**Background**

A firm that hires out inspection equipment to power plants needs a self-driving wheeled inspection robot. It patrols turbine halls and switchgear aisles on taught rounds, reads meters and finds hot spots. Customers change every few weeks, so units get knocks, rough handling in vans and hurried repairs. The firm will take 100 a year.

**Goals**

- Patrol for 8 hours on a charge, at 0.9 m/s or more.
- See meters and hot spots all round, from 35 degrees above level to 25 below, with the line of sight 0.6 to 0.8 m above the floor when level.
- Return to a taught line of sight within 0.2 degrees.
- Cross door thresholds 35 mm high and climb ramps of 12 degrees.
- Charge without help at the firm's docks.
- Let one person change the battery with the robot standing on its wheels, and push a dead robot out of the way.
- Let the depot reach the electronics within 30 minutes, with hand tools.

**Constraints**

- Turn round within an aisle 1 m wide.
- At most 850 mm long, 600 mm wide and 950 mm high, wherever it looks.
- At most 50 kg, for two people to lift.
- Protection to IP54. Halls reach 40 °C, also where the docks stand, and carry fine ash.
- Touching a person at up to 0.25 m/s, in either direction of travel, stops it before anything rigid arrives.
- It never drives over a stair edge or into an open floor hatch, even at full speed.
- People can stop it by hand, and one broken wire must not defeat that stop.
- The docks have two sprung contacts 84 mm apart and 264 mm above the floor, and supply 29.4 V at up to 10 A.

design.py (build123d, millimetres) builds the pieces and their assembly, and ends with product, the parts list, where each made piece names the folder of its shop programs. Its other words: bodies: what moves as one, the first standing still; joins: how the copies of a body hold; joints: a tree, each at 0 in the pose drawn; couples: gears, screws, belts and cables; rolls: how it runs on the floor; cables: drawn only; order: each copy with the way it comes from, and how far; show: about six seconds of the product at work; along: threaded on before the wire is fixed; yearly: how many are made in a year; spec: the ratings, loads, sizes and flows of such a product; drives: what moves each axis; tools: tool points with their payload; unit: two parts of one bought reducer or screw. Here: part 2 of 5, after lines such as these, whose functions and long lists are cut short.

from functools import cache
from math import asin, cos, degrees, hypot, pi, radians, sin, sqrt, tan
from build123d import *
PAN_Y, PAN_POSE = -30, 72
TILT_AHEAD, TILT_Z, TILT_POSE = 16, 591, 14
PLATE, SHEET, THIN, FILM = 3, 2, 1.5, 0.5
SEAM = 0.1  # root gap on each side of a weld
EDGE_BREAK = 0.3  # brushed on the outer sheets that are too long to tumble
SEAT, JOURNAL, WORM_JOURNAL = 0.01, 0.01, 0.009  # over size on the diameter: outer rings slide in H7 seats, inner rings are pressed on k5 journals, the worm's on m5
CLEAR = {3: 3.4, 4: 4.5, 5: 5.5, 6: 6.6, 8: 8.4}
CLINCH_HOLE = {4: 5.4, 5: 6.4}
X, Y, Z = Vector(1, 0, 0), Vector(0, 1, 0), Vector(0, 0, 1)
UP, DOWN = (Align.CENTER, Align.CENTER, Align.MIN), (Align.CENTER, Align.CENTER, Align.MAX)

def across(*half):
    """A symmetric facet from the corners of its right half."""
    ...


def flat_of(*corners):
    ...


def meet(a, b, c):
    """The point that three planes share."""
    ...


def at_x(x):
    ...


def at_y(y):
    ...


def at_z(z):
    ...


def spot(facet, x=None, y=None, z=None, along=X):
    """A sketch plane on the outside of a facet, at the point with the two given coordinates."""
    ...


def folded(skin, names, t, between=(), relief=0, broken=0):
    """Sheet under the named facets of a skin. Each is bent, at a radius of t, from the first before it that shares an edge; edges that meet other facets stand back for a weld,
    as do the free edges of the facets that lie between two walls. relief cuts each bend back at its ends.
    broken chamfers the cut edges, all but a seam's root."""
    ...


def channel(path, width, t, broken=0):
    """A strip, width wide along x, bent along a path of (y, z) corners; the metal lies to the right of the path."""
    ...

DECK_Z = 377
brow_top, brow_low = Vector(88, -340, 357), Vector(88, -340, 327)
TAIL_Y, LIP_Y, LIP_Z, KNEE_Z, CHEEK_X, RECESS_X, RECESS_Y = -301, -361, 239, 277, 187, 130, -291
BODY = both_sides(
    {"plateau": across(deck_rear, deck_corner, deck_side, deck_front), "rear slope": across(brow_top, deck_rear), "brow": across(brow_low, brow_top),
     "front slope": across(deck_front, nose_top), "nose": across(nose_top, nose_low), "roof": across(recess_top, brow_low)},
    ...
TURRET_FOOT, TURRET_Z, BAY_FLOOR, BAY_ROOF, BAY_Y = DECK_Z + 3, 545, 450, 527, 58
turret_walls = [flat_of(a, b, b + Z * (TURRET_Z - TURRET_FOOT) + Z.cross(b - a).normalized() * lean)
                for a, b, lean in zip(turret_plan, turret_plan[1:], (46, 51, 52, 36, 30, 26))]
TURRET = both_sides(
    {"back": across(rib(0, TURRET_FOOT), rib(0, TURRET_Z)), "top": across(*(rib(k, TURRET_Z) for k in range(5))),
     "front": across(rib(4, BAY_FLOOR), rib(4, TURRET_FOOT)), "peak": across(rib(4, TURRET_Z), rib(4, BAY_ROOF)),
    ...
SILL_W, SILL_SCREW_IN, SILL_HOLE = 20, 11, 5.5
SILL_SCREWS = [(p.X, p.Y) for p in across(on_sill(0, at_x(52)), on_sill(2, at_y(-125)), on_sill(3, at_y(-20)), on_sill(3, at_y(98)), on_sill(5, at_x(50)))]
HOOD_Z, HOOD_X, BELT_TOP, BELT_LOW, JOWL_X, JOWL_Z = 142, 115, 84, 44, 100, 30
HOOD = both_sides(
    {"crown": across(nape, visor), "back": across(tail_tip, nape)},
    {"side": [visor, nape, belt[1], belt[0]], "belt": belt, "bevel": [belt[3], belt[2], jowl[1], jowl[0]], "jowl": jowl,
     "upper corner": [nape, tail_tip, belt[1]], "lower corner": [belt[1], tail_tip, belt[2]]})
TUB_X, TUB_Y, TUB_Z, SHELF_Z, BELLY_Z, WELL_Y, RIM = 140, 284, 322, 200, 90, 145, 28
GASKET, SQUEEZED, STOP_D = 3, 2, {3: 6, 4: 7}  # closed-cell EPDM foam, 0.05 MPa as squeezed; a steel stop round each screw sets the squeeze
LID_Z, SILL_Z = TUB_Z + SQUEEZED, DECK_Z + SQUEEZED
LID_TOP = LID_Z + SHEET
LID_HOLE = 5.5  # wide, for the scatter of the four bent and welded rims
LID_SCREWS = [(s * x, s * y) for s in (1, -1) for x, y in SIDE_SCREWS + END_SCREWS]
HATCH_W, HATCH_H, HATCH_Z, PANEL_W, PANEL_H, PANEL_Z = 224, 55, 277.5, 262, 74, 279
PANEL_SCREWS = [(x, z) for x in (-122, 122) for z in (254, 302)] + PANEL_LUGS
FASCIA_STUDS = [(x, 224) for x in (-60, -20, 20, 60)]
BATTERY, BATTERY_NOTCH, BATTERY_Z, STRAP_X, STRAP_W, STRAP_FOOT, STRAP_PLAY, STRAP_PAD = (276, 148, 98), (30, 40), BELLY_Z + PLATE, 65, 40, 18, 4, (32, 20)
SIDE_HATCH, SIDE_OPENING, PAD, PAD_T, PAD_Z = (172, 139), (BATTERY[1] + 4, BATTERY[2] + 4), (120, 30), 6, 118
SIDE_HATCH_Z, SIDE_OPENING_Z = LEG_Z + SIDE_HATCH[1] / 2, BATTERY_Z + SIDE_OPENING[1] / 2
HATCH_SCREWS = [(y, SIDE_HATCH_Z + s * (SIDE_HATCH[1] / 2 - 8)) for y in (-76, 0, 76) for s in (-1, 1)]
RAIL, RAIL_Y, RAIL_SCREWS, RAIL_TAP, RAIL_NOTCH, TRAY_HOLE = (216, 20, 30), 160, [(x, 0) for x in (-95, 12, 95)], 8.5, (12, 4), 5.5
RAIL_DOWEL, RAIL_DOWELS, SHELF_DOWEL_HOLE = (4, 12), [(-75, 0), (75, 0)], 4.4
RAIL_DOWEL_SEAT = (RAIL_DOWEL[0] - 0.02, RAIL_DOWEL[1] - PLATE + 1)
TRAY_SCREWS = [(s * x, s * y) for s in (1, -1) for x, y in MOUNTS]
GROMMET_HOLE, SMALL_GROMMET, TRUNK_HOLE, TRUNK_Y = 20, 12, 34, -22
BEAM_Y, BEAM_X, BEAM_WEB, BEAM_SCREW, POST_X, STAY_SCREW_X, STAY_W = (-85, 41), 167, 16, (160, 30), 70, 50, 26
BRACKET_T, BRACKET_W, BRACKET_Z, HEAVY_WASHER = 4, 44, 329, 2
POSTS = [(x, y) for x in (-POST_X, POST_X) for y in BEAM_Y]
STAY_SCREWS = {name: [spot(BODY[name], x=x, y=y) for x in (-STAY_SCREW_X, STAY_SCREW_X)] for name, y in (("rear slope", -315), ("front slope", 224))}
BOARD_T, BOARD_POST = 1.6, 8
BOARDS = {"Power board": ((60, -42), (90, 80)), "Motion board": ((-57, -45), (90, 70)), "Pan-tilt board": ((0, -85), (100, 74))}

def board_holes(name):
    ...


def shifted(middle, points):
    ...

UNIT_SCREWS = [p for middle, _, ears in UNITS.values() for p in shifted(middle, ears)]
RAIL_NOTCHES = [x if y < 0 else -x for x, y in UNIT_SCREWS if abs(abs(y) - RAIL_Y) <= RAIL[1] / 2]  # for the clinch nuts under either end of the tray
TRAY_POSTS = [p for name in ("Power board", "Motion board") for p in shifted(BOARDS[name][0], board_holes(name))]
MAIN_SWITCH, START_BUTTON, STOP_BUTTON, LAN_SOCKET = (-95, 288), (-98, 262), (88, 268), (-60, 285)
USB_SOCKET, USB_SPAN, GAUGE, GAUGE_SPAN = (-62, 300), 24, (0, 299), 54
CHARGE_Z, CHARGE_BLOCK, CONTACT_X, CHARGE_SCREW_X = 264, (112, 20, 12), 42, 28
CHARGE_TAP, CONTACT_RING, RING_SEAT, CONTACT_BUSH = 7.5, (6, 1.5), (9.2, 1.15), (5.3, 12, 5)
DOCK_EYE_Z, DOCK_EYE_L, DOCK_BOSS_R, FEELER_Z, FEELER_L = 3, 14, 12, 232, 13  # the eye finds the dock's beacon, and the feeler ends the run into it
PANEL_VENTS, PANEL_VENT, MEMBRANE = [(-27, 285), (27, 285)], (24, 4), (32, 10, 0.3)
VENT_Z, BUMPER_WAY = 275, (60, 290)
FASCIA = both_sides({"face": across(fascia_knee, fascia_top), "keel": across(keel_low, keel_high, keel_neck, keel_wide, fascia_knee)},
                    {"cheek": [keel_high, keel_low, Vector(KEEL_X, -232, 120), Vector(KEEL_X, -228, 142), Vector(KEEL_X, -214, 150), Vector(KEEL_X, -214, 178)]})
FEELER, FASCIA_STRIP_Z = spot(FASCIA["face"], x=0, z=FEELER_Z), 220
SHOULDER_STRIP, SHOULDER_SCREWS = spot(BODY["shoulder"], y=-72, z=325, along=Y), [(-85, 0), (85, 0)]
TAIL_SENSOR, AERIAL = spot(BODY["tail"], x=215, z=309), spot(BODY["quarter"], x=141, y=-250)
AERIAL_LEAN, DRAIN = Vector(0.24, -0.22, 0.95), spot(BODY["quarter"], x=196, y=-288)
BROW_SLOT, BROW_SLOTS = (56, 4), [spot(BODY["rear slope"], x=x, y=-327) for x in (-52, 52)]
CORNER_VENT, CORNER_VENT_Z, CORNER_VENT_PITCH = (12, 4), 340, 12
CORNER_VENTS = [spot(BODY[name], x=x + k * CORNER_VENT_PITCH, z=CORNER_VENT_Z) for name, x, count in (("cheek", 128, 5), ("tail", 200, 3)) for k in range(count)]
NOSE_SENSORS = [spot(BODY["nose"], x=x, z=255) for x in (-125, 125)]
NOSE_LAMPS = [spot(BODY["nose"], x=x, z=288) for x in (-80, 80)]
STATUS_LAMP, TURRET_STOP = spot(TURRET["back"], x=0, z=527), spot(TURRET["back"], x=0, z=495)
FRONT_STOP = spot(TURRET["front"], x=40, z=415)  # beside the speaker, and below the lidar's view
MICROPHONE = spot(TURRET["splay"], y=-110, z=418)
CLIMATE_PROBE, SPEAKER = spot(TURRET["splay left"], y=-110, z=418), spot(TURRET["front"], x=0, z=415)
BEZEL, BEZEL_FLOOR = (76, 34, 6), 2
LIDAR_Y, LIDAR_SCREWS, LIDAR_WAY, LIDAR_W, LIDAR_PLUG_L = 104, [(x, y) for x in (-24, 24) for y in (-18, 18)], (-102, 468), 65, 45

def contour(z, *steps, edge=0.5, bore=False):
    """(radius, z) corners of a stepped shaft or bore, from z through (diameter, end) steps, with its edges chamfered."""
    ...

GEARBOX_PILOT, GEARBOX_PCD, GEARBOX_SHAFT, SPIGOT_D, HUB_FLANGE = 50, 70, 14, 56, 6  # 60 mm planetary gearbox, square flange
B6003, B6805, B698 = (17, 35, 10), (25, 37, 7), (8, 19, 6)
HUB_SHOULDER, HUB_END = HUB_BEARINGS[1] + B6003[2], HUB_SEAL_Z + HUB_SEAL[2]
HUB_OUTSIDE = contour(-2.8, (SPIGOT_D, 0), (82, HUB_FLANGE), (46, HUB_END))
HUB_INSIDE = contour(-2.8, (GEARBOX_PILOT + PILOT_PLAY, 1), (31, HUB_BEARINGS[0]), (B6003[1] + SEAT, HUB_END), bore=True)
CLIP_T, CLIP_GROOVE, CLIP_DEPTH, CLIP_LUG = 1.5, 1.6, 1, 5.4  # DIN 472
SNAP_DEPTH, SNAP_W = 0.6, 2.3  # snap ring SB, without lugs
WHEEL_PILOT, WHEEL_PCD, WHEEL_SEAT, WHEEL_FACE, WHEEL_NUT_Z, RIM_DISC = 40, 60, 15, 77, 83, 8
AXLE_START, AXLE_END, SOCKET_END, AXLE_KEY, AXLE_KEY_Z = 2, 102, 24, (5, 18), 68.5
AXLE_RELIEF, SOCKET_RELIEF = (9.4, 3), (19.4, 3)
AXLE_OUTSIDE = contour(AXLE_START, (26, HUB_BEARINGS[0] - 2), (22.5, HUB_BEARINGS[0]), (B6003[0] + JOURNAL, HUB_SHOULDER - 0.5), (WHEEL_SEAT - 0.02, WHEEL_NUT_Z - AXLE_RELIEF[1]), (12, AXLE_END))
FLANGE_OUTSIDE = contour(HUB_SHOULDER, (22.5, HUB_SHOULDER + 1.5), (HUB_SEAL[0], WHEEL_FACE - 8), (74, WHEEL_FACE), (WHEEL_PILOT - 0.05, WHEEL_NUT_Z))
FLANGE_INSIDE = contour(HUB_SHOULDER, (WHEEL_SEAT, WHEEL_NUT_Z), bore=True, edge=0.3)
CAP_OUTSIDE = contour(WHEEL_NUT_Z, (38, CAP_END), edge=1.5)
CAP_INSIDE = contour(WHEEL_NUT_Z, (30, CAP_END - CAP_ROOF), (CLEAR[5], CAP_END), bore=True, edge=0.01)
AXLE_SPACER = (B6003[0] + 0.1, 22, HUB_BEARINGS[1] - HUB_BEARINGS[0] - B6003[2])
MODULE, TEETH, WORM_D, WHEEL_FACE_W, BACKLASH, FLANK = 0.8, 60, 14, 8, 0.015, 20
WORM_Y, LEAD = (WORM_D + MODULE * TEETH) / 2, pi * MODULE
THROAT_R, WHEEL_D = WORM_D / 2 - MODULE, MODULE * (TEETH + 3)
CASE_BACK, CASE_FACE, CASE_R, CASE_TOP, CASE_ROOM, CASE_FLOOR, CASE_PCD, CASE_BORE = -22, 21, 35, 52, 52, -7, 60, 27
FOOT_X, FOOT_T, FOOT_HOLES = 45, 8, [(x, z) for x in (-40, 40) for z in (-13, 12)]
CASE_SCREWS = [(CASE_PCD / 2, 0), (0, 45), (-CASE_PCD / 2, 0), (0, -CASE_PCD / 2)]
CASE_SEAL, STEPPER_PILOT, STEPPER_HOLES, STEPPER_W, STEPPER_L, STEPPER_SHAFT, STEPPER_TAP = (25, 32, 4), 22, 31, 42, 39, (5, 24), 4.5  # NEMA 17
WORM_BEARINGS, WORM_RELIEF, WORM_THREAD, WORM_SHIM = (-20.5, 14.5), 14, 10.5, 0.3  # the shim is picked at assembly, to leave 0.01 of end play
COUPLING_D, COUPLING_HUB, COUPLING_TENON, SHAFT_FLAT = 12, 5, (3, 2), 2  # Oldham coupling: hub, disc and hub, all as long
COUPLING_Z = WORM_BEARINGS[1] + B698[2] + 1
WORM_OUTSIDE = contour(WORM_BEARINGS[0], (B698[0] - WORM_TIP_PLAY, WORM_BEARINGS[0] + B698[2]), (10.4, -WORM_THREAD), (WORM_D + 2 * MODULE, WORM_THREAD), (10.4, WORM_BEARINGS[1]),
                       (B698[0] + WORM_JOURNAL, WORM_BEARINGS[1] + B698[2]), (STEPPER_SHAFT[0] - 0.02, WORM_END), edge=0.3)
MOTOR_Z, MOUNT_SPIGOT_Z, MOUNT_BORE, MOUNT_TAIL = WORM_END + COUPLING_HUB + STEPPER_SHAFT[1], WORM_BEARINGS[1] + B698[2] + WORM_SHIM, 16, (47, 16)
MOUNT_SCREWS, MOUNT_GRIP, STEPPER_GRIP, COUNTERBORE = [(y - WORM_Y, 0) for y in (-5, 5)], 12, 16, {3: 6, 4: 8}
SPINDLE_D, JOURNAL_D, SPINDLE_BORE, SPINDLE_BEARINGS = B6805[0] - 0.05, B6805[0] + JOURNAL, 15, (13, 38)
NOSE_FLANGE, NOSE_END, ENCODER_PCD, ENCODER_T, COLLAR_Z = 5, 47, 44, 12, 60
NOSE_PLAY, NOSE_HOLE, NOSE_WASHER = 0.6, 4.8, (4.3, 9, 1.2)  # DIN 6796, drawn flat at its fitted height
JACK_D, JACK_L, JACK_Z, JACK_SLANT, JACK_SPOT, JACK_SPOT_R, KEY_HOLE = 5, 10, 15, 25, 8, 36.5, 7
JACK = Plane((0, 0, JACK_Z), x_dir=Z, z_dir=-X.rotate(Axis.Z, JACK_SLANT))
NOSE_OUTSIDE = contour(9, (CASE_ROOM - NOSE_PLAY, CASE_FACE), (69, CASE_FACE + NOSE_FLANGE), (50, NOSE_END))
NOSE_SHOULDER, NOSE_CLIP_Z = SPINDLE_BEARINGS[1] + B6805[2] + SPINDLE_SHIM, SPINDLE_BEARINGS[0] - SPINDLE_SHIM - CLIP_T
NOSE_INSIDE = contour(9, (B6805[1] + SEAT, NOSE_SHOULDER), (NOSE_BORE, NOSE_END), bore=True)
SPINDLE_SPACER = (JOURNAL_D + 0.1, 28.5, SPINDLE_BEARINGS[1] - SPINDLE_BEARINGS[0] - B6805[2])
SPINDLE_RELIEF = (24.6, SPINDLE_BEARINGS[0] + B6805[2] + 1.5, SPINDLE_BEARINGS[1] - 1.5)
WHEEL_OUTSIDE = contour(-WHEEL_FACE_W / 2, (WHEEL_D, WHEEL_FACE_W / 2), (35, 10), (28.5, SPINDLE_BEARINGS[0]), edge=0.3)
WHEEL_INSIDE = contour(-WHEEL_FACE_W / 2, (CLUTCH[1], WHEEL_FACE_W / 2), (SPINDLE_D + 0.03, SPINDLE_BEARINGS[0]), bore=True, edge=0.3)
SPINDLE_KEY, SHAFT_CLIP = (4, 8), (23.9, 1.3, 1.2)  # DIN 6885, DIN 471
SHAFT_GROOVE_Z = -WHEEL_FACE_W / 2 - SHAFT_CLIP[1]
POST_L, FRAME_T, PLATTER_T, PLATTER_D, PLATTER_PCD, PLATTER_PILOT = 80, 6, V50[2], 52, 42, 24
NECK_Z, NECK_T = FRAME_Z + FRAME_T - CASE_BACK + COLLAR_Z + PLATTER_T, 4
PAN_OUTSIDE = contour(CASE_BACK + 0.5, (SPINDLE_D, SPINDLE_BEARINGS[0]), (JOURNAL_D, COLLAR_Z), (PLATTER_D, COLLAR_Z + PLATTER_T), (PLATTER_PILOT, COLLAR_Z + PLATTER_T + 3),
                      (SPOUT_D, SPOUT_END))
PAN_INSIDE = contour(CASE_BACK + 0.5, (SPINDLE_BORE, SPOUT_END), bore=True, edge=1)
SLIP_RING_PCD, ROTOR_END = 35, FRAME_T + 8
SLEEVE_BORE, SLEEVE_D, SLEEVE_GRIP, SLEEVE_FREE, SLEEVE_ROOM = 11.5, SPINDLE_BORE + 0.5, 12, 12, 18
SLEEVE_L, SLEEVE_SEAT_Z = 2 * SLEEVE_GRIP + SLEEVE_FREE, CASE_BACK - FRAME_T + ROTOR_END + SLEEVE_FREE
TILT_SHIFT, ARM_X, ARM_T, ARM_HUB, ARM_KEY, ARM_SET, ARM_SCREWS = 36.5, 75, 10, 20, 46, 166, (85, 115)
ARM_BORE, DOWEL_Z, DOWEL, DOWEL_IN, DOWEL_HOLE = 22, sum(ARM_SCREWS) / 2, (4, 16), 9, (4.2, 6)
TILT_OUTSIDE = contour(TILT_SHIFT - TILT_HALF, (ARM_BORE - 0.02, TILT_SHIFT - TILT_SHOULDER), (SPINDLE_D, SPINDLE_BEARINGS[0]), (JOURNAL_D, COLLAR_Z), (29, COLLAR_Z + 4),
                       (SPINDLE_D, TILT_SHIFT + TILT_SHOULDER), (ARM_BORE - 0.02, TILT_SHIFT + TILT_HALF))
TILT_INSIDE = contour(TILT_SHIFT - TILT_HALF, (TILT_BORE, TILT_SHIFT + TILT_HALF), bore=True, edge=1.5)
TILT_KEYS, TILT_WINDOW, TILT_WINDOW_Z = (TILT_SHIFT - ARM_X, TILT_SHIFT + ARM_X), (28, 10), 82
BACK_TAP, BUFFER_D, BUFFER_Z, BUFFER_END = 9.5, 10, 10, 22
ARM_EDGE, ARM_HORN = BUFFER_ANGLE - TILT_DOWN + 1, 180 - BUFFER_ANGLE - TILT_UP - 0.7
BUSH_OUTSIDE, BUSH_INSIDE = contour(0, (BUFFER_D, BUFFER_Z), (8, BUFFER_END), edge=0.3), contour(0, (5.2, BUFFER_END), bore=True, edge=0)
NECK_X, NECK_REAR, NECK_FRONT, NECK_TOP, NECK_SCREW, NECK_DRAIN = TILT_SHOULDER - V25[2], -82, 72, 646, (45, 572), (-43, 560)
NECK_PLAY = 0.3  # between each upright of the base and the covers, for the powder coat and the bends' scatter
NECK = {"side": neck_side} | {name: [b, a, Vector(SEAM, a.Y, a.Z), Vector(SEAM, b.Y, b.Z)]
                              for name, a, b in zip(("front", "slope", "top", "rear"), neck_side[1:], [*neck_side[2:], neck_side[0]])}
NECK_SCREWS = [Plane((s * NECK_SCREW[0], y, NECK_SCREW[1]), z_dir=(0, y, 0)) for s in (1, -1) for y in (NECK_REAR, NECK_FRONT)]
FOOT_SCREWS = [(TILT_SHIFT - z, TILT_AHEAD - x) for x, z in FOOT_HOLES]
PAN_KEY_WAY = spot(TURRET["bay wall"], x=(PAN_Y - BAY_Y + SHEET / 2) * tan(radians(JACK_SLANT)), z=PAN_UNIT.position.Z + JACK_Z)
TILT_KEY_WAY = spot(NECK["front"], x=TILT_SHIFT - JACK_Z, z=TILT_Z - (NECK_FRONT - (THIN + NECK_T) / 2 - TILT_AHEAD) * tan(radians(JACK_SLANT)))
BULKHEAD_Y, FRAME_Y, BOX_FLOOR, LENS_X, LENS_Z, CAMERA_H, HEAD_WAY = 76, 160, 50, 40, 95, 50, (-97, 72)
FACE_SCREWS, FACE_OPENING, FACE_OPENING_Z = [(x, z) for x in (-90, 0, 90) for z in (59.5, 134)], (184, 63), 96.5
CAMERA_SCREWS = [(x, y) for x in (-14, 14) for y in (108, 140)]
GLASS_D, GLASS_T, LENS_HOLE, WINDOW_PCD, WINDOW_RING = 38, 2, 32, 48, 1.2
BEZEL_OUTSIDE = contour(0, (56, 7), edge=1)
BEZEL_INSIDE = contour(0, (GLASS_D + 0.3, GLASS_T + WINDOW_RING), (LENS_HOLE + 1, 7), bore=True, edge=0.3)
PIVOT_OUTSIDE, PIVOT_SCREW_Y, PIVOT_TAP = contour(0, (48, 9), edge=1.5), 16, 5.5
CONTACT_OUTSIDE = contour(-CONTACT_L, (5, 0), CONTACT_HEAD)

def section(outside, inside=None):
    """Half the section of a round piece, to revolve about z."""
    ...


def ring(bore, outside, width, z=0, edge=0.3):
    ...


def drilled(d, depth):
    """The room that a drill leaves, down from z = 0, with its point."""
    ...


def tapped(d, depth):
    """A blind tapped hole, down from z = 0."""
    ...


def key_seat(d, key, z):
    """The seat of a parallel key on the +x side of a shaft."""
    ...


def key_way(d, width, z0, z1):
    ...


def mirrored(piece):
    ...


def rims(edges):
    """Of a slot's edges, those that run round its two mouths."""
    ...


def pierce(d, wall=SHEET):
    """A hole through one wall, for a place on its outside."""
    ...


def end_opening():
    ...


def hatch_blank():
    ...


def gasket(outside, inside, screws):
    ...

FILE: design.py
def make_hatch_gasket():
    return gasket(hatch_blank(), Pos(Y=SIDE_OPENING_Z) * RectangleRounded(*SIDE_OPENING, 3), HATCH_SCREWS)


def make_lid():
    with BuildPart() as part:
        with BuildSketch():
            RectangleRounded(2 * (TUB_X - 2), 2 * TUB_Y, 6)
            with Locations(*LID_SCREWS):
                Circle(LID_HOLE / 2, mode=Mode.SUBTRACT)
        extrude(amount=SHEET)
    return part.part


def make_lid_gasket():
    return gasket(RectangleRounded(2 * (TUB_X - 6), 2 * (TUB_Y - 6), 6), RectangleRounded(2 * (TUB_X - RIM), 2 * (TUB_Y - RIM), 5), LID_SCREWS)


def make_deck_beam():
    """A Z under the deck: the turret's posts stand on it, and its ends on the tub's brackets."""
    top, foot = DECK_Z - SHEET, BRACKET_Z + PLATE
    with BuildPart() as part:
        add(channel([(-14, top), (BEAM_WEB, top), (BEAM_WEB, foot), (BEAM_SCREW[1] + 14, foot)], 2 * BEAM_X, PLATE))
        with Locations((-POST_X, 0, top), (POST_X, 0, top)):
            Hole(6 / 2, PLATE)
        with Locations(*[(s * BEAM_SCREW[0], BEAM_SCREW[1], foot) for s in (-1, 1)]):
            Hole(CLINCH_HOLE[5] / 2, PLATE)
    return part.part


def stay(facet, web_y, tip_y):
    """A Z bracket from the lid to the underside of a slope of the deck."""
    under = flat_of(*BODY[facet]).offset(-SHEET)
    path = [(web_y * (1 - 24 / abs(web_y)), LID_TOP + SHEET), (web_y * (1 - SHEET / abs(web_y)), LID_TOP + SHEET),
            *((y, meet(under, at_x(0), at_y(y)).Z) for y in (web_y * (1 - SHEET / abs(web_y)), tip_y))]
    with BuildPart() as part:
        add(channel(path if tip_y > 0 else path[::-1], STAY_W, SHEET))
        with Locations(Pos(X=STAY_SCREW_X) * STAY_SCREWS[facet][0].location):
            add(pierce(CLINCH_HOLE[5], 2 * SHEET), mode=Mode.SUBTRACT)
    return part.part


def make_rear_stay():
    return stay("rear slope", -278, -324)


def make_front_stay():
    return stay("front slope", 204, 238)


def panel_blank():
    with BuildSketch() as sketch:
        with Locations((0, PANEL_Z)):
            RectangleRounded(PANEL_W, PANEL_H, 4)
        with Locations(*PANEL_SCREWS):
            Circle(CLEAR[4] / 2, mode=Mode.SUBTRACT)
    return sketch.sketch


def make_rear_panel():
    with BuildPart() as part:
        with BuildSketch():
            add(panel_blank())
            for d, places in ((22.3, [MAIN_SWITCH, STOP_BUTTON]), (16.2, [START_BUTTON]), (12.3, [LAN_SOCKET]), (CLEAR[8], [(0, CHARGE_Z + DOCK_EYE_Z)]),
                              (CONTACT_BUSH[1] + 0.3, [(-CONTACT_X, CHARGE_Z), (CONTACT_X, CHARGE_Z)]), (CLEAR[4], [(-CHARGE_SCREW_X, CHARGE_Z), (CHARGE_SCREW_X, CHARGE_Z)])):
                with Locations(*places):
                    Circle(d / 2, mode=Mode.SUBTRACT)
            for place, span in ((USB_SOCKET, USB_SPAN), (GAUGE, GAUGE_SPAN)):
                with Locations(place):
                    RectangleRounded(span - 9, 7.5, 1, mode=Mode.SUBTRACT)
                    with GridLocations(span, 0, 2, 1):
                        Circle(CLEAR[3] / 2, mode=Mode.SUBTRACT)
            with Locations(*PANEL_VENTS):
                SlotOverall(*PANEL_VENT, mode=Mode.SUBTRACT)
        extrude(amount=-SHEET)
    return part.part


def make_front_panel():
    with BuildPart() as part:
        extrude(panel_blank(), -SHEET)
        with Locations((0, VENT_Z)):
            Hole(12.3 / 2)
        with Locations((-BUMPER_WAY[0], BUMPER_WAY[1])):
            Hole(SMALL_GROMMET / 2)
    return part.part


def make_panel_gasket():
    return gasket(panel_blank(), end_opening(), PANEL_SCREWS)


def make_fascia():
    with BuildPart() as part:
        add(folded(FASCIA, ["keel", "face", "cheek", "cheek left"], SHEET))
        with Locations(*[spot(FASCIA["face"], x=x, z=z) for x, z in FASCIA_STUDS]):
            add(pierce(4), mode=Mode.SUBTRACT)
        with Locations(FEELER):
            add(pierce(CLEAR[8]), mode=Mode.SUBTRACT)
    return part.part


def charge_outline():
    with BuildSketch() as sketch:
        RectangleRounded(*CHARGE_BLOCK[:2], 4)
        with Locations((0, DOCK_EYE_Z)):
            Circle(DOCK_BOSS_R)
        fillet(vertices().filter_by(lambda v: abs(v.X) < DOCK_BOSS_R and abs(v.Y - CHARGE_BLOCK[1] / 2) < 0.01), 8)
    return sketch.face()


def make_charge_block():
    with BuildPart() as part:
        extrude(charge_outline(), CHARGE_BLOCK[2])
        with Locations((0, DOCK_EYE_Z)):
            Hole(8 / 2)
        with Locations((0, 0, CHARGE_BLOCK[2])), GridLocations(2 * CONTACT_X, 0, 2, 1):
            CounterBoreHole(CLEAR[5] / 2, RING_SEAT[0] / 2, RING_SEAT[1])
        with Locations(Plane((0, 0, 0), x_dir=X, z_dir=-Z)), GridLocations(2 * CHARGE_SCREW_X, 0, 2, 1):
            add(tapped(4, CHARGE_TAP), mode=Mode.SUBTRACT)
    return part.part


def make_charge_gasket():
    with BuildSketch() as bushes:
        with GridLocations(2 * CONTACT_X, 0, 2, 1):
            Circle(CONTACT_BUSH[1] / 2)
        with Locations((0, DOCK_EYE_Z)):
            Circle(CLEAR[8] / 2)
    return gasket(charge_outline(), bushes.sketch, [(-CHARGE_SCREW_X, 0), (CHARGE_SCREW_X, 0)])


def make_charge_contact():
    with BuildPart() as part:
        revolve(section(CONTACT_OUTSIDE), Axis.Z)
    return part.part


def make_battery_pad():
    with BuildPart() as part:
        with BuildSketch():
            RectangleRounded(*PAD, 6)
        extrude(amount=PAD_T)
    return part.part


def make_strap_pad():
    """Foam with a face of PTFE film."""
    with BuildPart() as part:
        with BuildSketch():
            RectangleRounded(*STRAP_PAD, 6)
        extrude(amount=PAD_T)
    return part.part


def make_battery_strap():
    y, top = BATTERY[1] / 2 + STRAP_PLAY + SHEET, BATTERY[2] + STRAP_PLAY + SHEET
    with BuildPart() as part:
        add(channel([(-y - STRAP_FOOT, SHEET), (-y, SHEET), (-y, top), (y, top), (y, SHEET), (y + STRAP_FOOT, SHEET)], STRAP_W, SHEET))
    return part.part


def make_tray_rail():
    with BuildPart() as part:
        Box(*RAIL, align=UP)
        with Locations(*[(x, 0, RAIL[2]) for x in RAIL_NOTCHES]):
            Box(RAIL_NOTCH[0], RAIL[1], RAIL_NOTCH[1], align=DOWN, mode=Mode.SUBTRACT)
        underside = Plane((0, 0, 0), x_dir=X, z_dir=-Z)
        with Locations(Plane.XY.offset(RAIL[2]), underside), Locations(*RAIL_SCREWS):
            add(tapped(4, RAIL_TAP), mode=Mode.SUBTRACT)
        with Locations(underside), Locations(*RAIL_DOWELS):
            add(drilled(*RAIL_DOWEL_SEAT), mode=Mode.SUBTRACT)
    return part.part


def make_tray():
    with BuildPart() as part:
        with BuildSketch():
            RectangleRounded(RAIL[0], 344, 6)
            for d, places in ((TRAY_HOLE, TRAY_SCREWS), (CLINCH_HOLE[4], UNIT_SCREWS), (3, TRAY_POSTS)):
                with Locations(*places):
                    Circle(d / 2, mode=Mode.SUBTRACT)
            with Locations(BOARDS["Power board"][0], BOARDS["Motion board"][0]):
                RectangleRounded(60, 46, 8, mode=Mode.SUBTRACT)
        extrude(amount=PLATE)
    return part.part


def board(name):
    with BuildPart() as part:
        with BuildSketch():
            RectangleRounded(*BOARDS[name][1], 2)
            with Locations(*board_holes(name)):
                Circle(3.2 / 2, mode=Mode.SUBTRACT)
        extrude(amount=BOARD_T)
    return part.part


def make_power_board():
    return board("Power board")


def make_motion_board():
    return board("Motion board")


def make_pan_tilt_board():
    return board("Pan-tilt board")


# ---------------------------------------------------------------- wheel drive

def make_hub_housing():
    with BuildPart() as part:
        revolve(section(HUB_OUTSIDE, HUB_INSIDE), Axis.Z)
        with Locations((0, 0, HUB_SHOULDER)):
            Cylinder(B6003[1] / 2 + CLIP_DEPTH, CLIP_GROOVE, align=UP, mode=Mode.SUBTRACT)
        with PolarLocations(GEARBOX_PCD / 2, 4, 45):
            Hole(CLEAR[5] / 2)
    return part.part


def make_axle():
    with BuildPart() as part:
        revolve(section(AXLE_OUTSIDE), Axis.Z)
        revolve(ring(AXLE_RELIEF[0], 14, AXLE_RELIEF[1], WHEEL_NUT_Z - AXLE_RELIEF[1], 0), Axis.Z, mode=Mode.SUBTRACT)
        with Locations(Plane((0, 0, AXLE_START), z_dir=-Z)):
            add(drilled(GEARBOX_SHAFT, SOCKET_END - AXLE_START), mode=Mode.SUBTRACT)
            Cone(GEARBOX_SHAFT / 2 - 0.5, GEARBOX_SHAFT / 2 + 0.5, 1, align=DOWN, mode=Mode.SUBTRACT)
        with Locations((0, 0, SOCKET_END)):
            Cylinder(SOCKET_RELIEF[0] / 2, SOCKET_RELIEF[1], align=DOWN, mode=Mode.SUBTRACT)  # chip room for the broach
        add(key_way(GEARBOX_SHAFT, 5, AXLE_START, SOCKET_END - SOCKET_RELIEF[1]), mode=Mode.SUBTRACT)
        add(key_seat(WHEEL_SEAT, AXLE_KEY, AXLE_KEY_Z), mode=Mode.SUBTRACT)
        with Locations((0, 0, AXLE_END)):
            add(tapped(5, 10), mode=Mode.SUBTRACT)
    return part.part


def turned_ring(bore, outside, width, edge=0.3):
    with BuildPart() as part:
        revolve(ring(bore, outside, width, edge=edge), Axis.Z)
    return part.part


def make_axle_spacer():
    return turned_ring(*AXLE_SPACER)


def make_wheel_hub():
    with BuildPart() as part:
        revolve(section(FLANGE_OUTSIDE, FLANGE_INSIDE), Axis.Z)
        add(key_way(WHEEL_SEAT, AXLE_KEY[0], HUB_SHOULDER, WHEEL_NUT_Z), mode=Mode.SUBTRACT)
        with Locations((0, 0, WHEEL_FACE)), PolarLocations(WHEEL_PCD / 2, 4, 45):
            Hole(6 / 2)
    return part.part


def make_hub_cap():
    with BuildPart() as part:
        revolve(section(CAP_OUTSIDE, CAP_INSIDE), Axis.Z)
    return part.part


# ---------------------------------------------------------------- body and turret

def make_deck(broken=EDGE_BREAK):
    with BuildPart() as part:
        add(folded(BODY, ["plateau", "rear slope", "brow", "front slope", "nose"], SHEET, broken=broken))
        with BuildSketch(Plane.XY.offset(DECK_Z)):
            with Locations(*POSTS):
                Circle(13 / 2)
            with Locations((0, TRUNK_Y)):
                Circle(TRUNK_HOLE / 2)
            with Locations(*SILL_SCREWS):
                Circle(SILL_HOLE / 2)  # wide, for the scatter of two weldments
        extrude(amount=-SHEET, mode=Mode.SUBTRACT)
        with Locations(*STAY_SCREWS["rear slope"], *STAY_SCREWS["front slope"]):
            add(pierce(6.5), mode=Mode.SUBTRACT)
        with BuildSketch(*BROW_SLOTS):
            SlotOverall(*BROW_SLOT)
        extrude(amount=-SHEET, mode=Mode.SUBTRACT)
        if broken:
            chamfer(rims(part.edges(Select.LAST)), broken)
        with Locations(*NOSE_SENSORS, *NOSE_LAMPS):
            add(pierce(18.3), mode=Mode.SUBTRACT)
    return part.part


def make_recess():
    with BuildPart() as part:
        add(folded(BODY, ["roof", "jamb", "jamb left", "jamb foot", "jamb foot left"], SHEET))
        with BuildSketch(Plane.XY.offset(brow_low.Z)):
            with Locations((-STAY_SCREW_X, RECESS_Y), (STAY_SCREW_X, RECESS_Y)):
                RectangleRounded(STAY_W + 4, 80, 2)  # the rear stays pass through here
        extrude(amount=SHEET, mode=Mode.SUBTRACT)
    return part.part


@cache
def make_right_side(broken=EDGE_BREAK):
    with BuildPart() as part:
        add(folded(BODY, ["side slope", "shoulder", "skirt", "heel", "hip", "quarter"], SHEET, broken=broken))
        with Locations(AERIAL):
            add(pierce(6.5), mode=Mode.SUBTRACT)
        with Locations(SHOULDER_STRIP), Locations(*SHOULDER_SCREWS):
            add(pierce(CLEAR[4]), mode=Mode.SUBTRACT)
        with BuildSketch(DRAIN):
            SlotOverall(24, 5)
        extrude(amount=-SHEET, mode=Mode.SUBTRACT)
        if broken:
            chamfer(rims(part.edges(Select.LAST)), broken)
    return part.part


@cache
def make_right_corner():
    with BuildPart() as part:
        add(folded(BODY, ["tail", "cheek", "gore", "lip"], SHEET))
        with Locations(TAIL_SENSOR):
            add(pierce(18.3), mode=Mode.SUBTRACT)
        with BuildSketch(*CORNER_VENTS):
            SlotOverall(*CORNER_VENT, 90)
        extrude(amount=-SHEET, mode=Mode.SUBTRACT)
    return part.part


@cache
def make_right_fender():
    with BuildPart() as part:
        add(folded(BODY, ["fender", "ramp", "flare", "fender front", "fender wall"], SHEET))
    return part.part


@cache
def make_right_wing():
    with BuildPart() as part:
        add(folded(BODY, ["wing", "nose cheek"], SHEET))
    return part.part


def make_left_side(broken=EDGE_BREAK):
    return mirrored(make_right_side(broken))


def make_left_corner():
    return mirrored(make_right_corner())


def make_left_fender():
    return mirrored(make_right_fender())


def make_left_wing():
    return mirrored(make_right_wing())


def make_turret_wall(broken=EDGE_BREAK):
    with BuildPart() as part:
        add(folded(TURRET, ["back", "chamfer", "chamfer left", "splay", "splay left", "flank", "flank left"], SHEET, broken=broken))
        with Locations(STATUS_LAMP, TURRET_STOP):
            add(pierce(16.2), mode=Mode.SUBTRACT)
        with Locations(MICROPHONE, CLIMATE_PROBE):
            add(pierce(12.3), mode=Mode.SUBTRACT)
    return part.part


def make_turret_top():
    with BuildPart() as part:
        add(folded(TURRET, ["peak", "top", "temple", "temple left"], SHEET))
        with Locations(*[(x, y, TURRET_Z) for x, y in POSTS]):
            Hole(6 / 2, SHEET)
        with Locations((0, PAN_Y, TURRET_Z)):
            Hole(PLATTER_D / 2 + 1.5, SHEET)
    return part.part


def make_turret_front():
    with BuildPart() as part:
        add(folded(TURRET, ["front", "bow", "bow left", "bay floor"], SHEET, ["bay floor"]))
        with Locations(*[(x, y, BAY_FLOOR) for x, y in shifted((0, LIDAR_Y), LIDAR_SCREWS)]):
            Hole(CLEAR[3] / 2, SHEET)
        with Locations(SPEAKER):
            add(pierce(22.3), mode=Mode.SUBTRACT)
        with Locations(FRONT_STOP):
            add(pierce(16.2), mode=Mode.SUBTRACT)
    return part.part


def make_lidar_bay():
    with BuildPart() as part:
        add(folded(TURRET, ["bay roof", "bay wall"], SHEET, ["bay roof", "bay wall"]))
        with Locations(spot(TURRET["bay wall"], x=LIDAR_WAY[0], z=LIDAR_WAY[1])):
            add(pierce(GROMMET_HOLE), mode=Mode.SUBTRACT)
        with Locations(PAN_KEY_WAY):
            add(pierce(SMALL_GROMMET), mode=Mode.SUBTRACT)
    return part.part


def sill_line(inset):
    """The turret's inside at the top of its flange."""
    walls = [wall.offset(-SHEET - inset) for wall in turret_walls]
    return Face(Wire.make_polygon([(p.X, p.Y) for p in across(*(meet(a, b, at_z(SILL_Z + SHEET)) for a, b in zip(walls, walls[1:])))]))


def make_turret_flange():
    with BuildPart() as part:
        with BuildSketch():
            add(sill_line(SEAM))
            add(sill_line(SILL_W), mode=Mode.SUBTRACT)
            with Locations(*SILL_SCREWS):
                Circle(CLINCH_HOLE[4] / 2, mode=Mode.SUBTRACT)
        extrude(amount=SHEET)
    return part.part


def make_turret_gasket():
    return gasket(sill_line(1), sill_line(SILL_W - 2), SILL_SCREWS)


def make_button_bezel():
    length, width, height = BEZEL
    with BuildPart() as part:
        with BuildSketch():
            RectangleRounded(length, width, 8)
        extrude(amount=height)
        with BuildSketch(Plane.XY.offset(BEZEL_FLOOR)):
            RectangleRounded(length - 7, width - 7, 4.5)
        extrude(amount=height, mode=Mode.SUBTRACT)
        Hole(16.2 / 2)
    return part.part


def strip(*corners, holes=(), d=0):
    """Reflective film."""
    with BuildPart() as part:
        with BuildSketch():
            Polygon(*corners, align=None)
            fillet(vertices(), 1)
            for hole in holes:
                with Locations(hole):
                    Circle(d / 2, mode=Mode.SUBTRACT)
        extrude(amount=FILM)
    return part.part


def make_shoulder_strip():
    return strip((-122, -20), (122, -20), (122, 20), (-122, 20), holes=SHOULDER_SCREWS, d=CLEAR[4])


def make_skirt_strip():
    return strip((-172, -14), (170, -34), (170, 6), (-150, 26))


def make_lip_strip():
    return strip((-36, -20), (38, -20), (24, 20), (-36, 20))


def make_fascia_strip():
    return strip((-70, -19), (70, -19), (70, 19), (-70, 19), holes=[(0, FEELER_Z - FASCIA_STRIP_Z)], d=11.5)


def make_hood_strip():
    return strip((-122, -17), (122, -17), (122, 17), (-122, 17))


def make_nape_strip():
    return strip((-88, -24), (88, -24), (97, 23), (-97, 23))

# ---------------------------------------------------------------- pan and tilt

def make_frame_plate():
    with BuildPart() as part:
        with BuildSketch():
            with Locations((0, -37)):
                RectangleRounded(2 * POST_X + 20, 176, 10)
            with Locations(*POSTS):
                Circle(CLEAR[5] / 2, mode=Mode.SUBTRACT)
            with Locations(*shifted(BOARDS["Pan-tilt board"][0], board_holes("Pan-tilt board"))):
                Circle(3 / 2, mode=Mode.SUBTRACT)
            with Locations((0, PAN_Y)):
                Circle(CASE_BORE / 2, mode=Mode.SUBTRACT)
                with Locations(*[(y, -x) for x, y in CASE_SCREWS]):
                    Circle(CLEAR[5] / 2, mode=Mode.SUBTRACT)
                with PolarLocations(SLIP_RING_PCD / 2, 3, 45):
                    Circle(3 / 2, mode=Mode.SUBTRACT)
            with Locations((0, -95)):
                RectangleRounded(66, 38, 8, mode=Mode.SUBTRACT)
            with Locations((0, 24)):
                RectangleRounded(96, 22, 8, mode=Mode.SUBTRACT)
        extrude(amount=FRAME_T)
    return part.part


def case_outline():
    with BuildSketch() as sketch:
        Polygon((-FOOT_X, -CASE_R), (FOOT_X, -CASE_R), (FOOT_X, FOOT_T - CASE_R), (CASE_R, FOOT_T - CASE_R), (CASE_R, CASE_TOP),
                (-20, CASE_TOP), (-CASE_R, 30), (-CASE_R, FOOT_T - CASE_R), (-FOOT_X, FOOT_T - CASE_R), align=None)
    return sketch.face()


def make_gear_case():
    motor_face = Plane((CASE_R, WORM_Y, 0), x_dir=Y, z_dir=X)
    with BuildPart() as part:
        extrude(case_outline().moved(Pos(Z=CASE_BACK)), CASE_FACE - CASE_BACK)
        revolve(section(contour(CASE_BACK, (CASE_SEAL[1], CASE_BACK + CASE_SEAL[2]), (CASE_BORE, CASE_FLOOR), (CASE_ROOM, CASE_FACE), bore=True, edge=0.3)), Axis.Z, mode=Mode.SUBTRACT)
        with Locations(motor_face):
            Cone(B698[1] / 2 - 0.5, B698[1] / 2 + 0.5, 1, align=DOWN, mode=Mode.SUBTRACT)
            Cylinder((B698[1] + SEAT) / 2, CASE_R - WORM_BEARINGS[0], align=DOWN, mode=Mode.SUBTRACT)
            Cylinder(WORM_RELIEF / 2, CASE_R - WORM_BEARINGS[0] + 1, align=DOWN, mode=Mode.SUBTRACT)
            with Locations(*MOUNT_SCREWS):
                Cylinder(4 / 2, CASE_R / 2, align=DOWN, mode=Mode.SUBTRACT)
        with Locations(Plane.XY.offset(CASE_FACE)), PolarLocations(CASE_PCD / 2, 4, 45):
            add(tapped(4, 8.5), mode=Mode.SUBTRACT)
        with Locations(*[Plane((x, y, CASE_BACK), z_dir=-Z) for x, y in CASE_SCREWS]):
            add(tapped(5, BACK_TAP), mode=Mode.SUBTRACT)
        with Locations(*[Plane((x, FOOT_T - CASE_R, z), z_dir=Y) for x, z in FOOT_HOLES]):
            Cylinder(CLEAR[4] / 2, FOOT_T, align=DOWN, mode=Mode.SUBTRACT)
        with Locations(JACK.offset(JACK_SPOT_R)):
            Cylinder(JACK_SPOT / 2, JACK_SPOT, align=UP, mode=Mode.SUBTRACT)
            Cylinder(JACK_D / 2, CASE_R / 2, align=DOWN, mode=Mode.SUBTRACT)
        with Locations(Plane((0, CASE_TOP, 0), z_dir=Y)):
            Cylinder(5 / 2, CASE_TOP - WORM_Y, align=DOWN, mode=Mode.SUBTRACT)  # the case is filled through here, and is greased for life
    return part.part


def mount_outline():
    half, (tail, tip) = STEPPER_W / 2, MOUNT_TAIL
    with BuildSketch() as sketch:
        Polygon((half, -half), (half, half), (-half, half), (-tail, tip / 2), (-tail, -tip / 2), (-half, -half), align=None)
        chamfer(vertices().group_by(Axis.X)[-1], 3.5)
    return sketch.face()


def make_motor_mount():
    """About the worm. The motor is screwed to it from the case's side; its spigot then enters the worm's bore and shuts the bearings in."""
    with BuildPart() as part:
        extrude(mount_outline().moved(Pos(Z=CASE_R)), MOTOR_Z - CASE_R)
        revolve(section([(B698[1] / 2 - 0.31, MOUNT_SPIGOT_Z), (B698[1] / 2 - 0.01, MOUNT_SPIGOT_Z + 0.3), (B698[1] / 2 - 0.01, CASE_R)]), Axis.Z)
        with Locations((0, 0, MOTOR_Z)):
            CounterBoreHole(MOUNT_BORE / 2, STEPPER_PILOT / 2 + 0.02, 2.5)
            Cone(STEPPER_PILOT / 2 - 0.68, STEPPER_PILOT / 2 + 0.32, 1, align=DOWN, mode=Mode.SUBTRACT)
            with Locations(*MOUNT_SCREWS):
                CounterBoreHole(CLEAR[4] / 2, COUNTERBORE[4] / 2, MOTOR_Z - CASE_R - MOUNT_GRIP)
        with Locations(Plane((0, 0, CASE_R), x_dir=X, z_dir=-Z)), GridLocations(STEPPER_HOLES, STEPPER_HOLES, 2, 2):
            CounterBoreHole(CLEAR[3] / 2, COUNTERBORE[3] / 2, MOTOR_Z - CASE_R - STEPPER_GRIP)
    return part.part


def make_spindle_nose():
    with BuildPart() as part:
        revolve(section(NOSE_OUTSIDE, NOSE_INSIDE), Axis.Z)
        with Locations((0, 0, NOSE_CLIP_Z)):
            Cylinder(B6805[1] / 2 + SNAP_DEPTH, CLIP_GROOVE, align=UP, mode=Mode.SUBTRACT)
        with PolarLocations(CASE_PCD / 2, 4, 45):
            Hole(NOSE_HOLE / 2)
        with Locations((0, 0, NOSE_END)), PolarLocations(ENCODER_PCD / 2, 3, 30):
            add(tapped(3, 6), mode=Mode.SUBTRACT)
    return part.part


def worm_gap(r):
    """Half the width of the worm's groove at radius r."""
    return LEAD / 4 + BACKLASH / 2 + (r - WORM_D / 2) * tan(radians(FLANK))


def make_worm():
    root, over = WORM_D / 2 - 1.2 * MODULE, WORM_D / 2 + MODULE + 0.2
    gap = section([(root, -worm_gap(root)), (over, -worm_gap(over))], [(root, worm_gap(root)), (over, worm_gap(over))])
    turn = Solid.sweep(gap, Wire([Edge.make_helix(LEAD, LEAD, WORM_D / 2)]), is_frenet=True)
    with BuildPart() as part:
        revolve(section(WORM_OUTSIDE), Axis.Z)
        for k in range(-6, 5):
            with Locations((0, 0, (k + 0.5) * LEAD)):
                add(turn, mode=Mode.SUBTRACT, clean=False)
        add(Solid.make_box(2, 6, COUPLING_HUB, Plane((SHAFT_FLAT, -3, COUPLING_Z))), mode=Mode.SUBTRACT, clean=False)
    return part.part


def wheel_flank(r, z, side):
    """The point of the wheel's flank, at height z, that the worm's flank touches with its radius r."""
    pitch_r, reach, slope = MODULE * TEETH / 2, sqrt(r * r - z * z), tan(radians(FLANK))
    along = side * (LEAD / 2 + BACKLASH - worm_gap(r)) + LEAD * asin(z / r) / 2 / pi
    rise = WORM_Y - reach - pitch_r
    touch = -rise / (side * slope * reach / r + LEAD * z / r / r / 2 / pi)
    return Vector(pitch_r + rise, touch, z).rotate(Axis.Z, degrees((along - touch) / pitch_r))


def tooth_gap(z):
    left, right = ([wheel_flank(WORM_D / 2 + MODULE * k, z, side) for k in (1.55, 0, -1.35)] for side in (1, -1))
    return Wire([Edge.make_spline(right), Edge.make_line(right[2], left[2]), Edge.make_spline(left[::-1]), Edge.make_line(left[0], right[0])])


def make_worm_wheel():
    gap = Solid.make_loft([tooth_gap((WHEEL_FACE_W + 0.4) * k / 6) for k in range(-3, 4)])
    with BuildPart() as part:
        revolve(section(WHEEL_OUTSIDE, WHEEL_INSIDE), Axis.Z)
        Torus(WORM_Y, THROAT_R, mode=Mode.SUBTRACT)
        with PolarLocations(0, TEETH, 180 / TEETH):
            add(gap, mode=Mode.SUBTRACT, clean=False)
    return part.part


def make_spindle_spacer():
    return turned_ring(*SPINDLE_SPACER)


def spindle_grooves():
    """For the wheel's circlip, and the relief between the journals."""
    d, start, end = SPINDLE_RELIEF
    return [ring(SHAFT_CLIP[0], SPINDLE_D + 1, SHAFT_CLIP[1], SHAFT_GROOVE_Z, 0), ring(d, SPINDLE_D + 1, end - start, start, 0)]


def make_pan_spindle():
    foot = PAN_OUTSIDE[0][1]
    with BuildPart() as part:
        revolve(section(PAN_OUTSIDE, PAN_INSIDE), Axis.Z)
        revolve(spindle_grooves(), Axis.Z, mode=Mode.SUBTRACT)
        with Locations(Plane((0, 0, foot), z_dir=-Z)):
            add(drilled(SLEEVE_ROOM, SLEEVE_SEAT_Z - foot), mode=Mode.SUBTRACT)
            Cone(SLEEVE_ROOM / 2 - 0.5, SLEEVE_ROOM / 2 + 0.5, 1, align=DOWN, mode=Mode.SUBTRACT)
        with Locations((0, 0, COLLAR_Z)), PolarLocations(PLATTER_PCD / 2, 6, 30):
            Hole(4 / 2)
    return part.part


def make_tilt_shaft():
    with BuildPart() as part:
        revolve(section(TILT_OUTSIDE, TILT_INSIDE), Axis.Z)
        revolve(spindle_grooves(), Axis.Z, mode=Mode.SUBTRACT)
        for z in TILT_KEYS:
            add(key_seat(ARM_BORE, SPINDLE_KEY, z), mode=Mode.SUBTRACT)
        with BuildSketch(Plane((0, 0, TILT_WINDOW_Z), x_dir=Z, z_dir=-Y)):
            SlotOverall(*TILT_WINDOW)  # the head's cables go in here
        extrude(amount=SPINDLE_D, mode=Mode.SUBTRACT)
    return part.part


def make_stop_bush():
    with BuildPart() as part:
        revolve(section(BUSH_OUTSIDE, BUSH_INSIDE), Axis.Z)
    return part.part


def make_neck_base():
    rear, front, top = NECK_REAR + THIN + NECK_PLAY, NECK_FRONT - THIN - NECK_PLAY, NECK_SCREW[1] + 9
    with BuildPart() as part:
        add(channel([(front, top), (front, NECK_Z), (rear, NECK_Z), (rear, top)], 2 * (NECK_X - 2 * THIN - 0.2), NECK_T))
        with Locations((0, 0, NECK_Z + NECK_T)):
            Hole(PLATTER_PILOT / 2 + 0.1)
            with PolarLocations(PLATTER_PCD / 2, 6):
                CounterSinkHole(CLEAR[4] / 2, 9.2 / 2, NECK_T, 90)
            with Locations(*FOOT_SCREWS):
                Hole(4 / 2, NECK_T)
        with Locations(*NECK_SCREWS):
            add(pierce(4, THIN + NECK_T), mode=Mode.SUBTRACT)
        with Locations(TILT_KEY_WAY):
            add(pierce(KEY_HOLE, THIN + NECK_T), mode=Mode.SUBTRACT)
    return part.part


def neck_cover():
    with BuildPart() as part:
        add(folded(NECK, list(NECK), THIN, relief=1))
        with Locations(*NECK_SCREWS[:2]):
            add(pierce(CLEAR[4], THIN), mode=Mode.SUBTRACT)
        with Locations(spot(NECK["side"], y=TILT_AHEAD, z=TILT_Z, along=Y)):
            add(pierce(B6805[0] + 2, THIN), mode=Mode.SUBTRACT)
        with Locations(spot(NECK["side"], y=NECK_DRAIN[0], z=NECK_DRAIN[1], along=Y)):
            add(pierce(7, THIN), mode=Mode.SUBTRACT)
    return part.part


def make_left_neck_cover():
    return mirrored(neck_cover())


def make_right_neck_cover():
    with BuildPart() as part:
        add(neck_cover())
        with Locations(spot(NECK["side"], y=TILT_AHEAD, z=TILT_Z, along=Y)), GridLocations(CASE_PCD, 0, 2, 1):
            add(pierce(11, THIN), mode=Mode.SUBTRACT)
        with Locations(TILT_KEY_WAY):
            add(pierce(KEY_HOLE, THIN), mode=Mode.SUBTRACT)
    return part.part


def make_head_arm():
    """x is the way the head looks, y is up; the lower edge and the horn meet the buffers."""
    top, low, horn = ARM_SCREWS[1] + 10, BULKHEAD_Y * tan(radians(ARM_EDGE)), X.rotate(Axis.Z, ARM_HORN) * 36
    with BuildPart() as part:
        with BuildSketch():
            Circle(ARM_HUB)
            Polygon((0, 0), (BULKHEAD_Y, low), (BULKHEAD_Y, top), (BULKHEAD_Y - 18, top), (horn.X, horn.Y), align=None)
            fillet(vertices().filter_by(lambda v: abs(hypot(v.X, v.Y) - ARM_HUB) < 0.01 and v.Y > 1), 5.5)
            with Locations((31, 61)):
                SlotOverall(58, 24, 50, mode=Mode.SUBTRACT)
        extrude(amount=ARM_T)
        revolve(section(contour(0, (ARM_BORE, ARM_T), bore=True, edge=0.3)), Axis.Z, mode=Mode.SUBTRACT)
        add(key_way(ARM_BORE, SPINDLE_KEY[0], 0, ARM_T).rotate(Axis.Z, ARM_KEY), mode=Mode.SUBTRACT)
        with Locations(*[Plane((BULKHEAD_Y, y, ARM_T / 2), z_dir=X) for y in ARM_SCREWS]):
            add(tapped(4, 9), mode=Mode.SUBTRACT)
        with Locations(Plane((BULKHEAD_Y, DOWEL_Z, ARM_T / 2), z_dir=X)):
            add(drilled(DOWEL[0] - 0.02, DOWEL_IN + 1), mode=Mode.SUBTRACT)
        with Locations(Plane((0, 0, ARM_T / 2), z_dir=X.rotate(Axis.Z, ARM_SET))):
            Cylinder(4 / 2, ARM_HUB + 1, align=UP, mode=Mode.SUBTRACT)
    return part.part


# ---------------------------------------------------------------- head

def make_hood(broken=EDGE_BREAK):
    with BuildPart() as part:
        add(folded(HOOD, ["crown", "back", "side", "side left", "belt", "belt left", "bevel", "bevel left", "jowl", "jowl left"], THIN, broken=broken))
        with Locations(*[spot(HOOD[name], y=y, z=0, along=Y) for name in ("jowl", "jowl left") for y in (-PIVOT_SCREW_Y, PIVOT_SCREW_Y)]):
            add(pierce(CLEAR[3], THIN), mode=Mode.SUBTRACT)
    return part.part


@cache
def make_right_hood_corner():
    with BuildPart() as part:
        add(folded(HOOD, ["upper corner", "lower corner"], THIN))
    return part.part


def make_left_hood_corner():
    return mirrored(make_right_hood_corner())


def hood_inside(low, gap):
    """The hood's section inside, as (x, z) of its right half from height low."""
    side = flat_of(*HOOD["side"]).offset(-THIN - gap)
    x, top = HOOD_X - THIN - gap, HOOD_Z - THIN - gap
    points = [meet(side, at_y(0), plane) for plane in (at_x(x), at_z(top - 2))]
    return [(x, low), *((p.X, p.Z) for p in points), (points[1].X - 2, top)]


def face_outline(low, gap):
    half = hood_inside(low, gap)
    return Face(Wire.make_polygon([*half, *((-x, z) for x, z in reversed(half))]))


def arm_holes():
    """For the arms' screws, and a hole and a slot for their dowels: hood and cradle hang on these while the screws go in, and come back to the same aim."""
    with BuildSketch() as sketch:
        with Locations(*[(x, z) for x in (-ARM_X, ARM_X) for z in ARM_SCREWS]):
            Circle(CLEAR[4] / 2)
        with Locations((-ARM_X, DOWEL_Z)):
            Circle(DOWEL_HOLE[0] / 2)
        with Locations((ARM_X, DOWEL_Z)):
            SlotOverall(DOWEL_HOLE[1], DOWEL_HOLE[0])
    return sketch.sketch


def make_bulkhead():
    wall = [Vector(x, BULKHEAD_Y, z) for x, z in hood_inside(BOX_FLOOR, SEAM)]
    skin = {"wall": across(*wall), "floor": across(Vector(wall[0].X, FRAME_Y, BOX_FLOOR), wall[0])}
    with BuildPart() as part:
        add(folded(skin, list(skin), PLATE))
        with BuildSketch(Plane.XZ.offset(-BULKHEAD_Y)):
            add(arm_holes())
            with Locations(HEAD_WAY):
                Circle(GROMMET_HOLE / 2)
        extrude(amount=-PLATE, mode=Mode.SUBTRACT)
    return part.part


def face_ring(gap, hole, t):
    with BuildPart() as part:
        with BuildSketch():
            add(face_outline(BOX_FLOOR + PLATE + gap, gap))
            with Locations((0, FACE_OPENING_Z)):
                RectangleRounded(*FACE_OPENING, 6, mode=Mode.SUBTRACT)
            with Locations(*FACE_SCREWS):
                Circle(hole / 2, mode=Mode.SUBTRACT)
        extrude(amount=-t)
    return part.part


def make_face_frame():
    return face_ring(SEAM, 3, PLATE)


def make_face_gasket():
    return face_ring(0.8, STOP_D[3] - 0.2, GASKET)


def make_face_plate():
    with BuildPart() as part:
        with BuildSketch():
            add(face_outline(BOX_FLOOR + PLATE + 0.8, 0.8))
            with Locations(*FACE_SCREWS):
                Circle(CLEAR[3] / 2, mode=Mode.SUBTRACT)
            with Locations((0, LENS_Z)):
                Circle(18.3 / 2, mode=Mode.SUBTRACT)
            with Locations((-LENS_X, LENS_Z), (LENS_X, LENS_Z)):
                Circle(LENS_HOLE / 2, mode=Mode.SUBTRACT)
                with PolarLocations(WINDOW_PCD / 2, 4, 45):
                    Circle(CLEAR[3] / 2, mode=Mode.SUBTRACT)
        extrude(amount=-PLATE)
    return part.part


def make_window_bezel():
    with BuildPart() as part:
        revolve(section(BEZEL_OUTSIDE, BEZEL_INSIDE), Axis.Z)
        with PolarLocations(WINDOW_PCD / 2, 4, 45):
            Hole(3 / 2)
    return part.part


def make_camera_cradle():
    back, shelf = BULKHEAD_Y + PLATE, LENS_Z - CAMERA_H / 2 - PLATE
    with BuildPart() as part:
        add(channel([(FRAME_Y - 8, shelf), (back, shelf), (back, ARM_SCREWS[1] + 8)], 2 * ARM_X + 16, PLATE))
        with BuildSketch(Plane.XZ.offset(-back)):
            add(arm_holes())
        extrude(amount=-PLATE, mode=Mode.SUBTRACT)
        with Locations(*[(s * LENS_X + x, y, shelf + PLATE) for s in (-1, 1) for x, y in CAMERA_SCREWS]):
            Hole(CLEAR[3] / 2, PLATE)
    return part.part


def make_pivot_cap():
    with BuildPart() as part:
        revolve(section(PIVOT_OUTSIDE), Axis.Z)
        with Locations(*[Plane((x, 0, 0), z_dir=-Z) for x in (-PIVOT_SCREW_Y, PIVOT_SCREW_Y)]):
            add(tapped(3, PIVOT_TAP), mode=Mode.SUBTRACT)
    return part.part


# ---------------------------------------------------------------- bought parts

def screw(d, length, head, socket):
    tip = 0.12 * d
    with BuildPart() as part:
        revolve(section([(d / 2 - tip, -length), (d / 2, tip - length), *head]), Axis.Z)
        with BuildSketch(Plane.XY.offset(head[-1][1])):
            RegularPolygon(socket / 2, 6, major_radius=False)
        extrude(amount=-0.4 * d, mode=Mode.SUBTRACT)
    return part.part


def cap_screw(d, length):
    r = {3: 5.5, 4: 7, 5: 8.5, 6: 10}[d] / 2
    return screw(d, length, [(d / 2, 0), (r, 0), (r, 0.9 * d), (0.9 * r, d)], {3: 2.5}.get(d, d - 1))


def button_screw(d, length):
    return screw(d, length, [(d / 2, 0), (0.95 * d, 0), (0.95 * d, 0.08 * d), (0.86 * d, 0.22 * d), (0.42 * d, 0.55 * d)], {3: 2, 4: 2.5, 5: 3}[d])


def sunk_screw(d, length):
    return screw(d, length, [(d / 2, -0.62 * d), (1.12 * d, 0)], 2.5)


def set_screw(d, length):
    return screw(d, length, [(d / 2, 0)], d / 2)


def nut(d, flats, height, collar=0):
    with BuildPart() as part:
        with BuildSketch():
            RegularPolygon(flats / 2, 6, major_radius=False)
        extrude(amount=height)
        Cylinder(0.46 * flats, height + collar, align=UP)
        Hole(d / 2)
    return part.part


def round_part(z, *steps, bore=0, edge=0.5):
    with BuildPart() as part:
        revolve(section(contour(z, *steps, edge=edge), bore and [(bore / 2, z), (bore / 2, steps[-1][1])]), Axis.Z)
    return part.part


def clinch_nut(d):
    return round_part(-0.9, (CLINCH_HOLE[d], 0), ({4: 7.9, 5: 8.7}[d], 2), bore=d, edge=0)


def inner_ring(bearing):
    bore, outside, width = bearing
    return turned_ring(bore, bore + 0.32 * (outside - bore), width)


def outer_ring(bearing):
    bore, outside, width = bearing
    return turned_ring(bore + 0.32 * (outside - bore) + 0.1, outside, width)


def circlip(bore, outside, t):
    with BuildPart() as part:
        revolve(ring(bore, outside, t, edge=0), Axis.Z, 325)
    return part.part


def make_hub_circlip():
    r = B6003[1] / 2 + CLIP_DEPTH
    lugs = [Rot(Z=angle) * Pos(X=r - CLIP_LUG / 2 - 0.1) for angle in (6, 319)]
    with BuildPart() as part:
        add(circlip(30, 2 * r, CLIP_T))
        with Locations(*lugs):
            Cylinder(CLIP_LUG / 2 - 0.1, CLIP_T, align=UP)
            Hole(2.5 / 2)
    return part.part
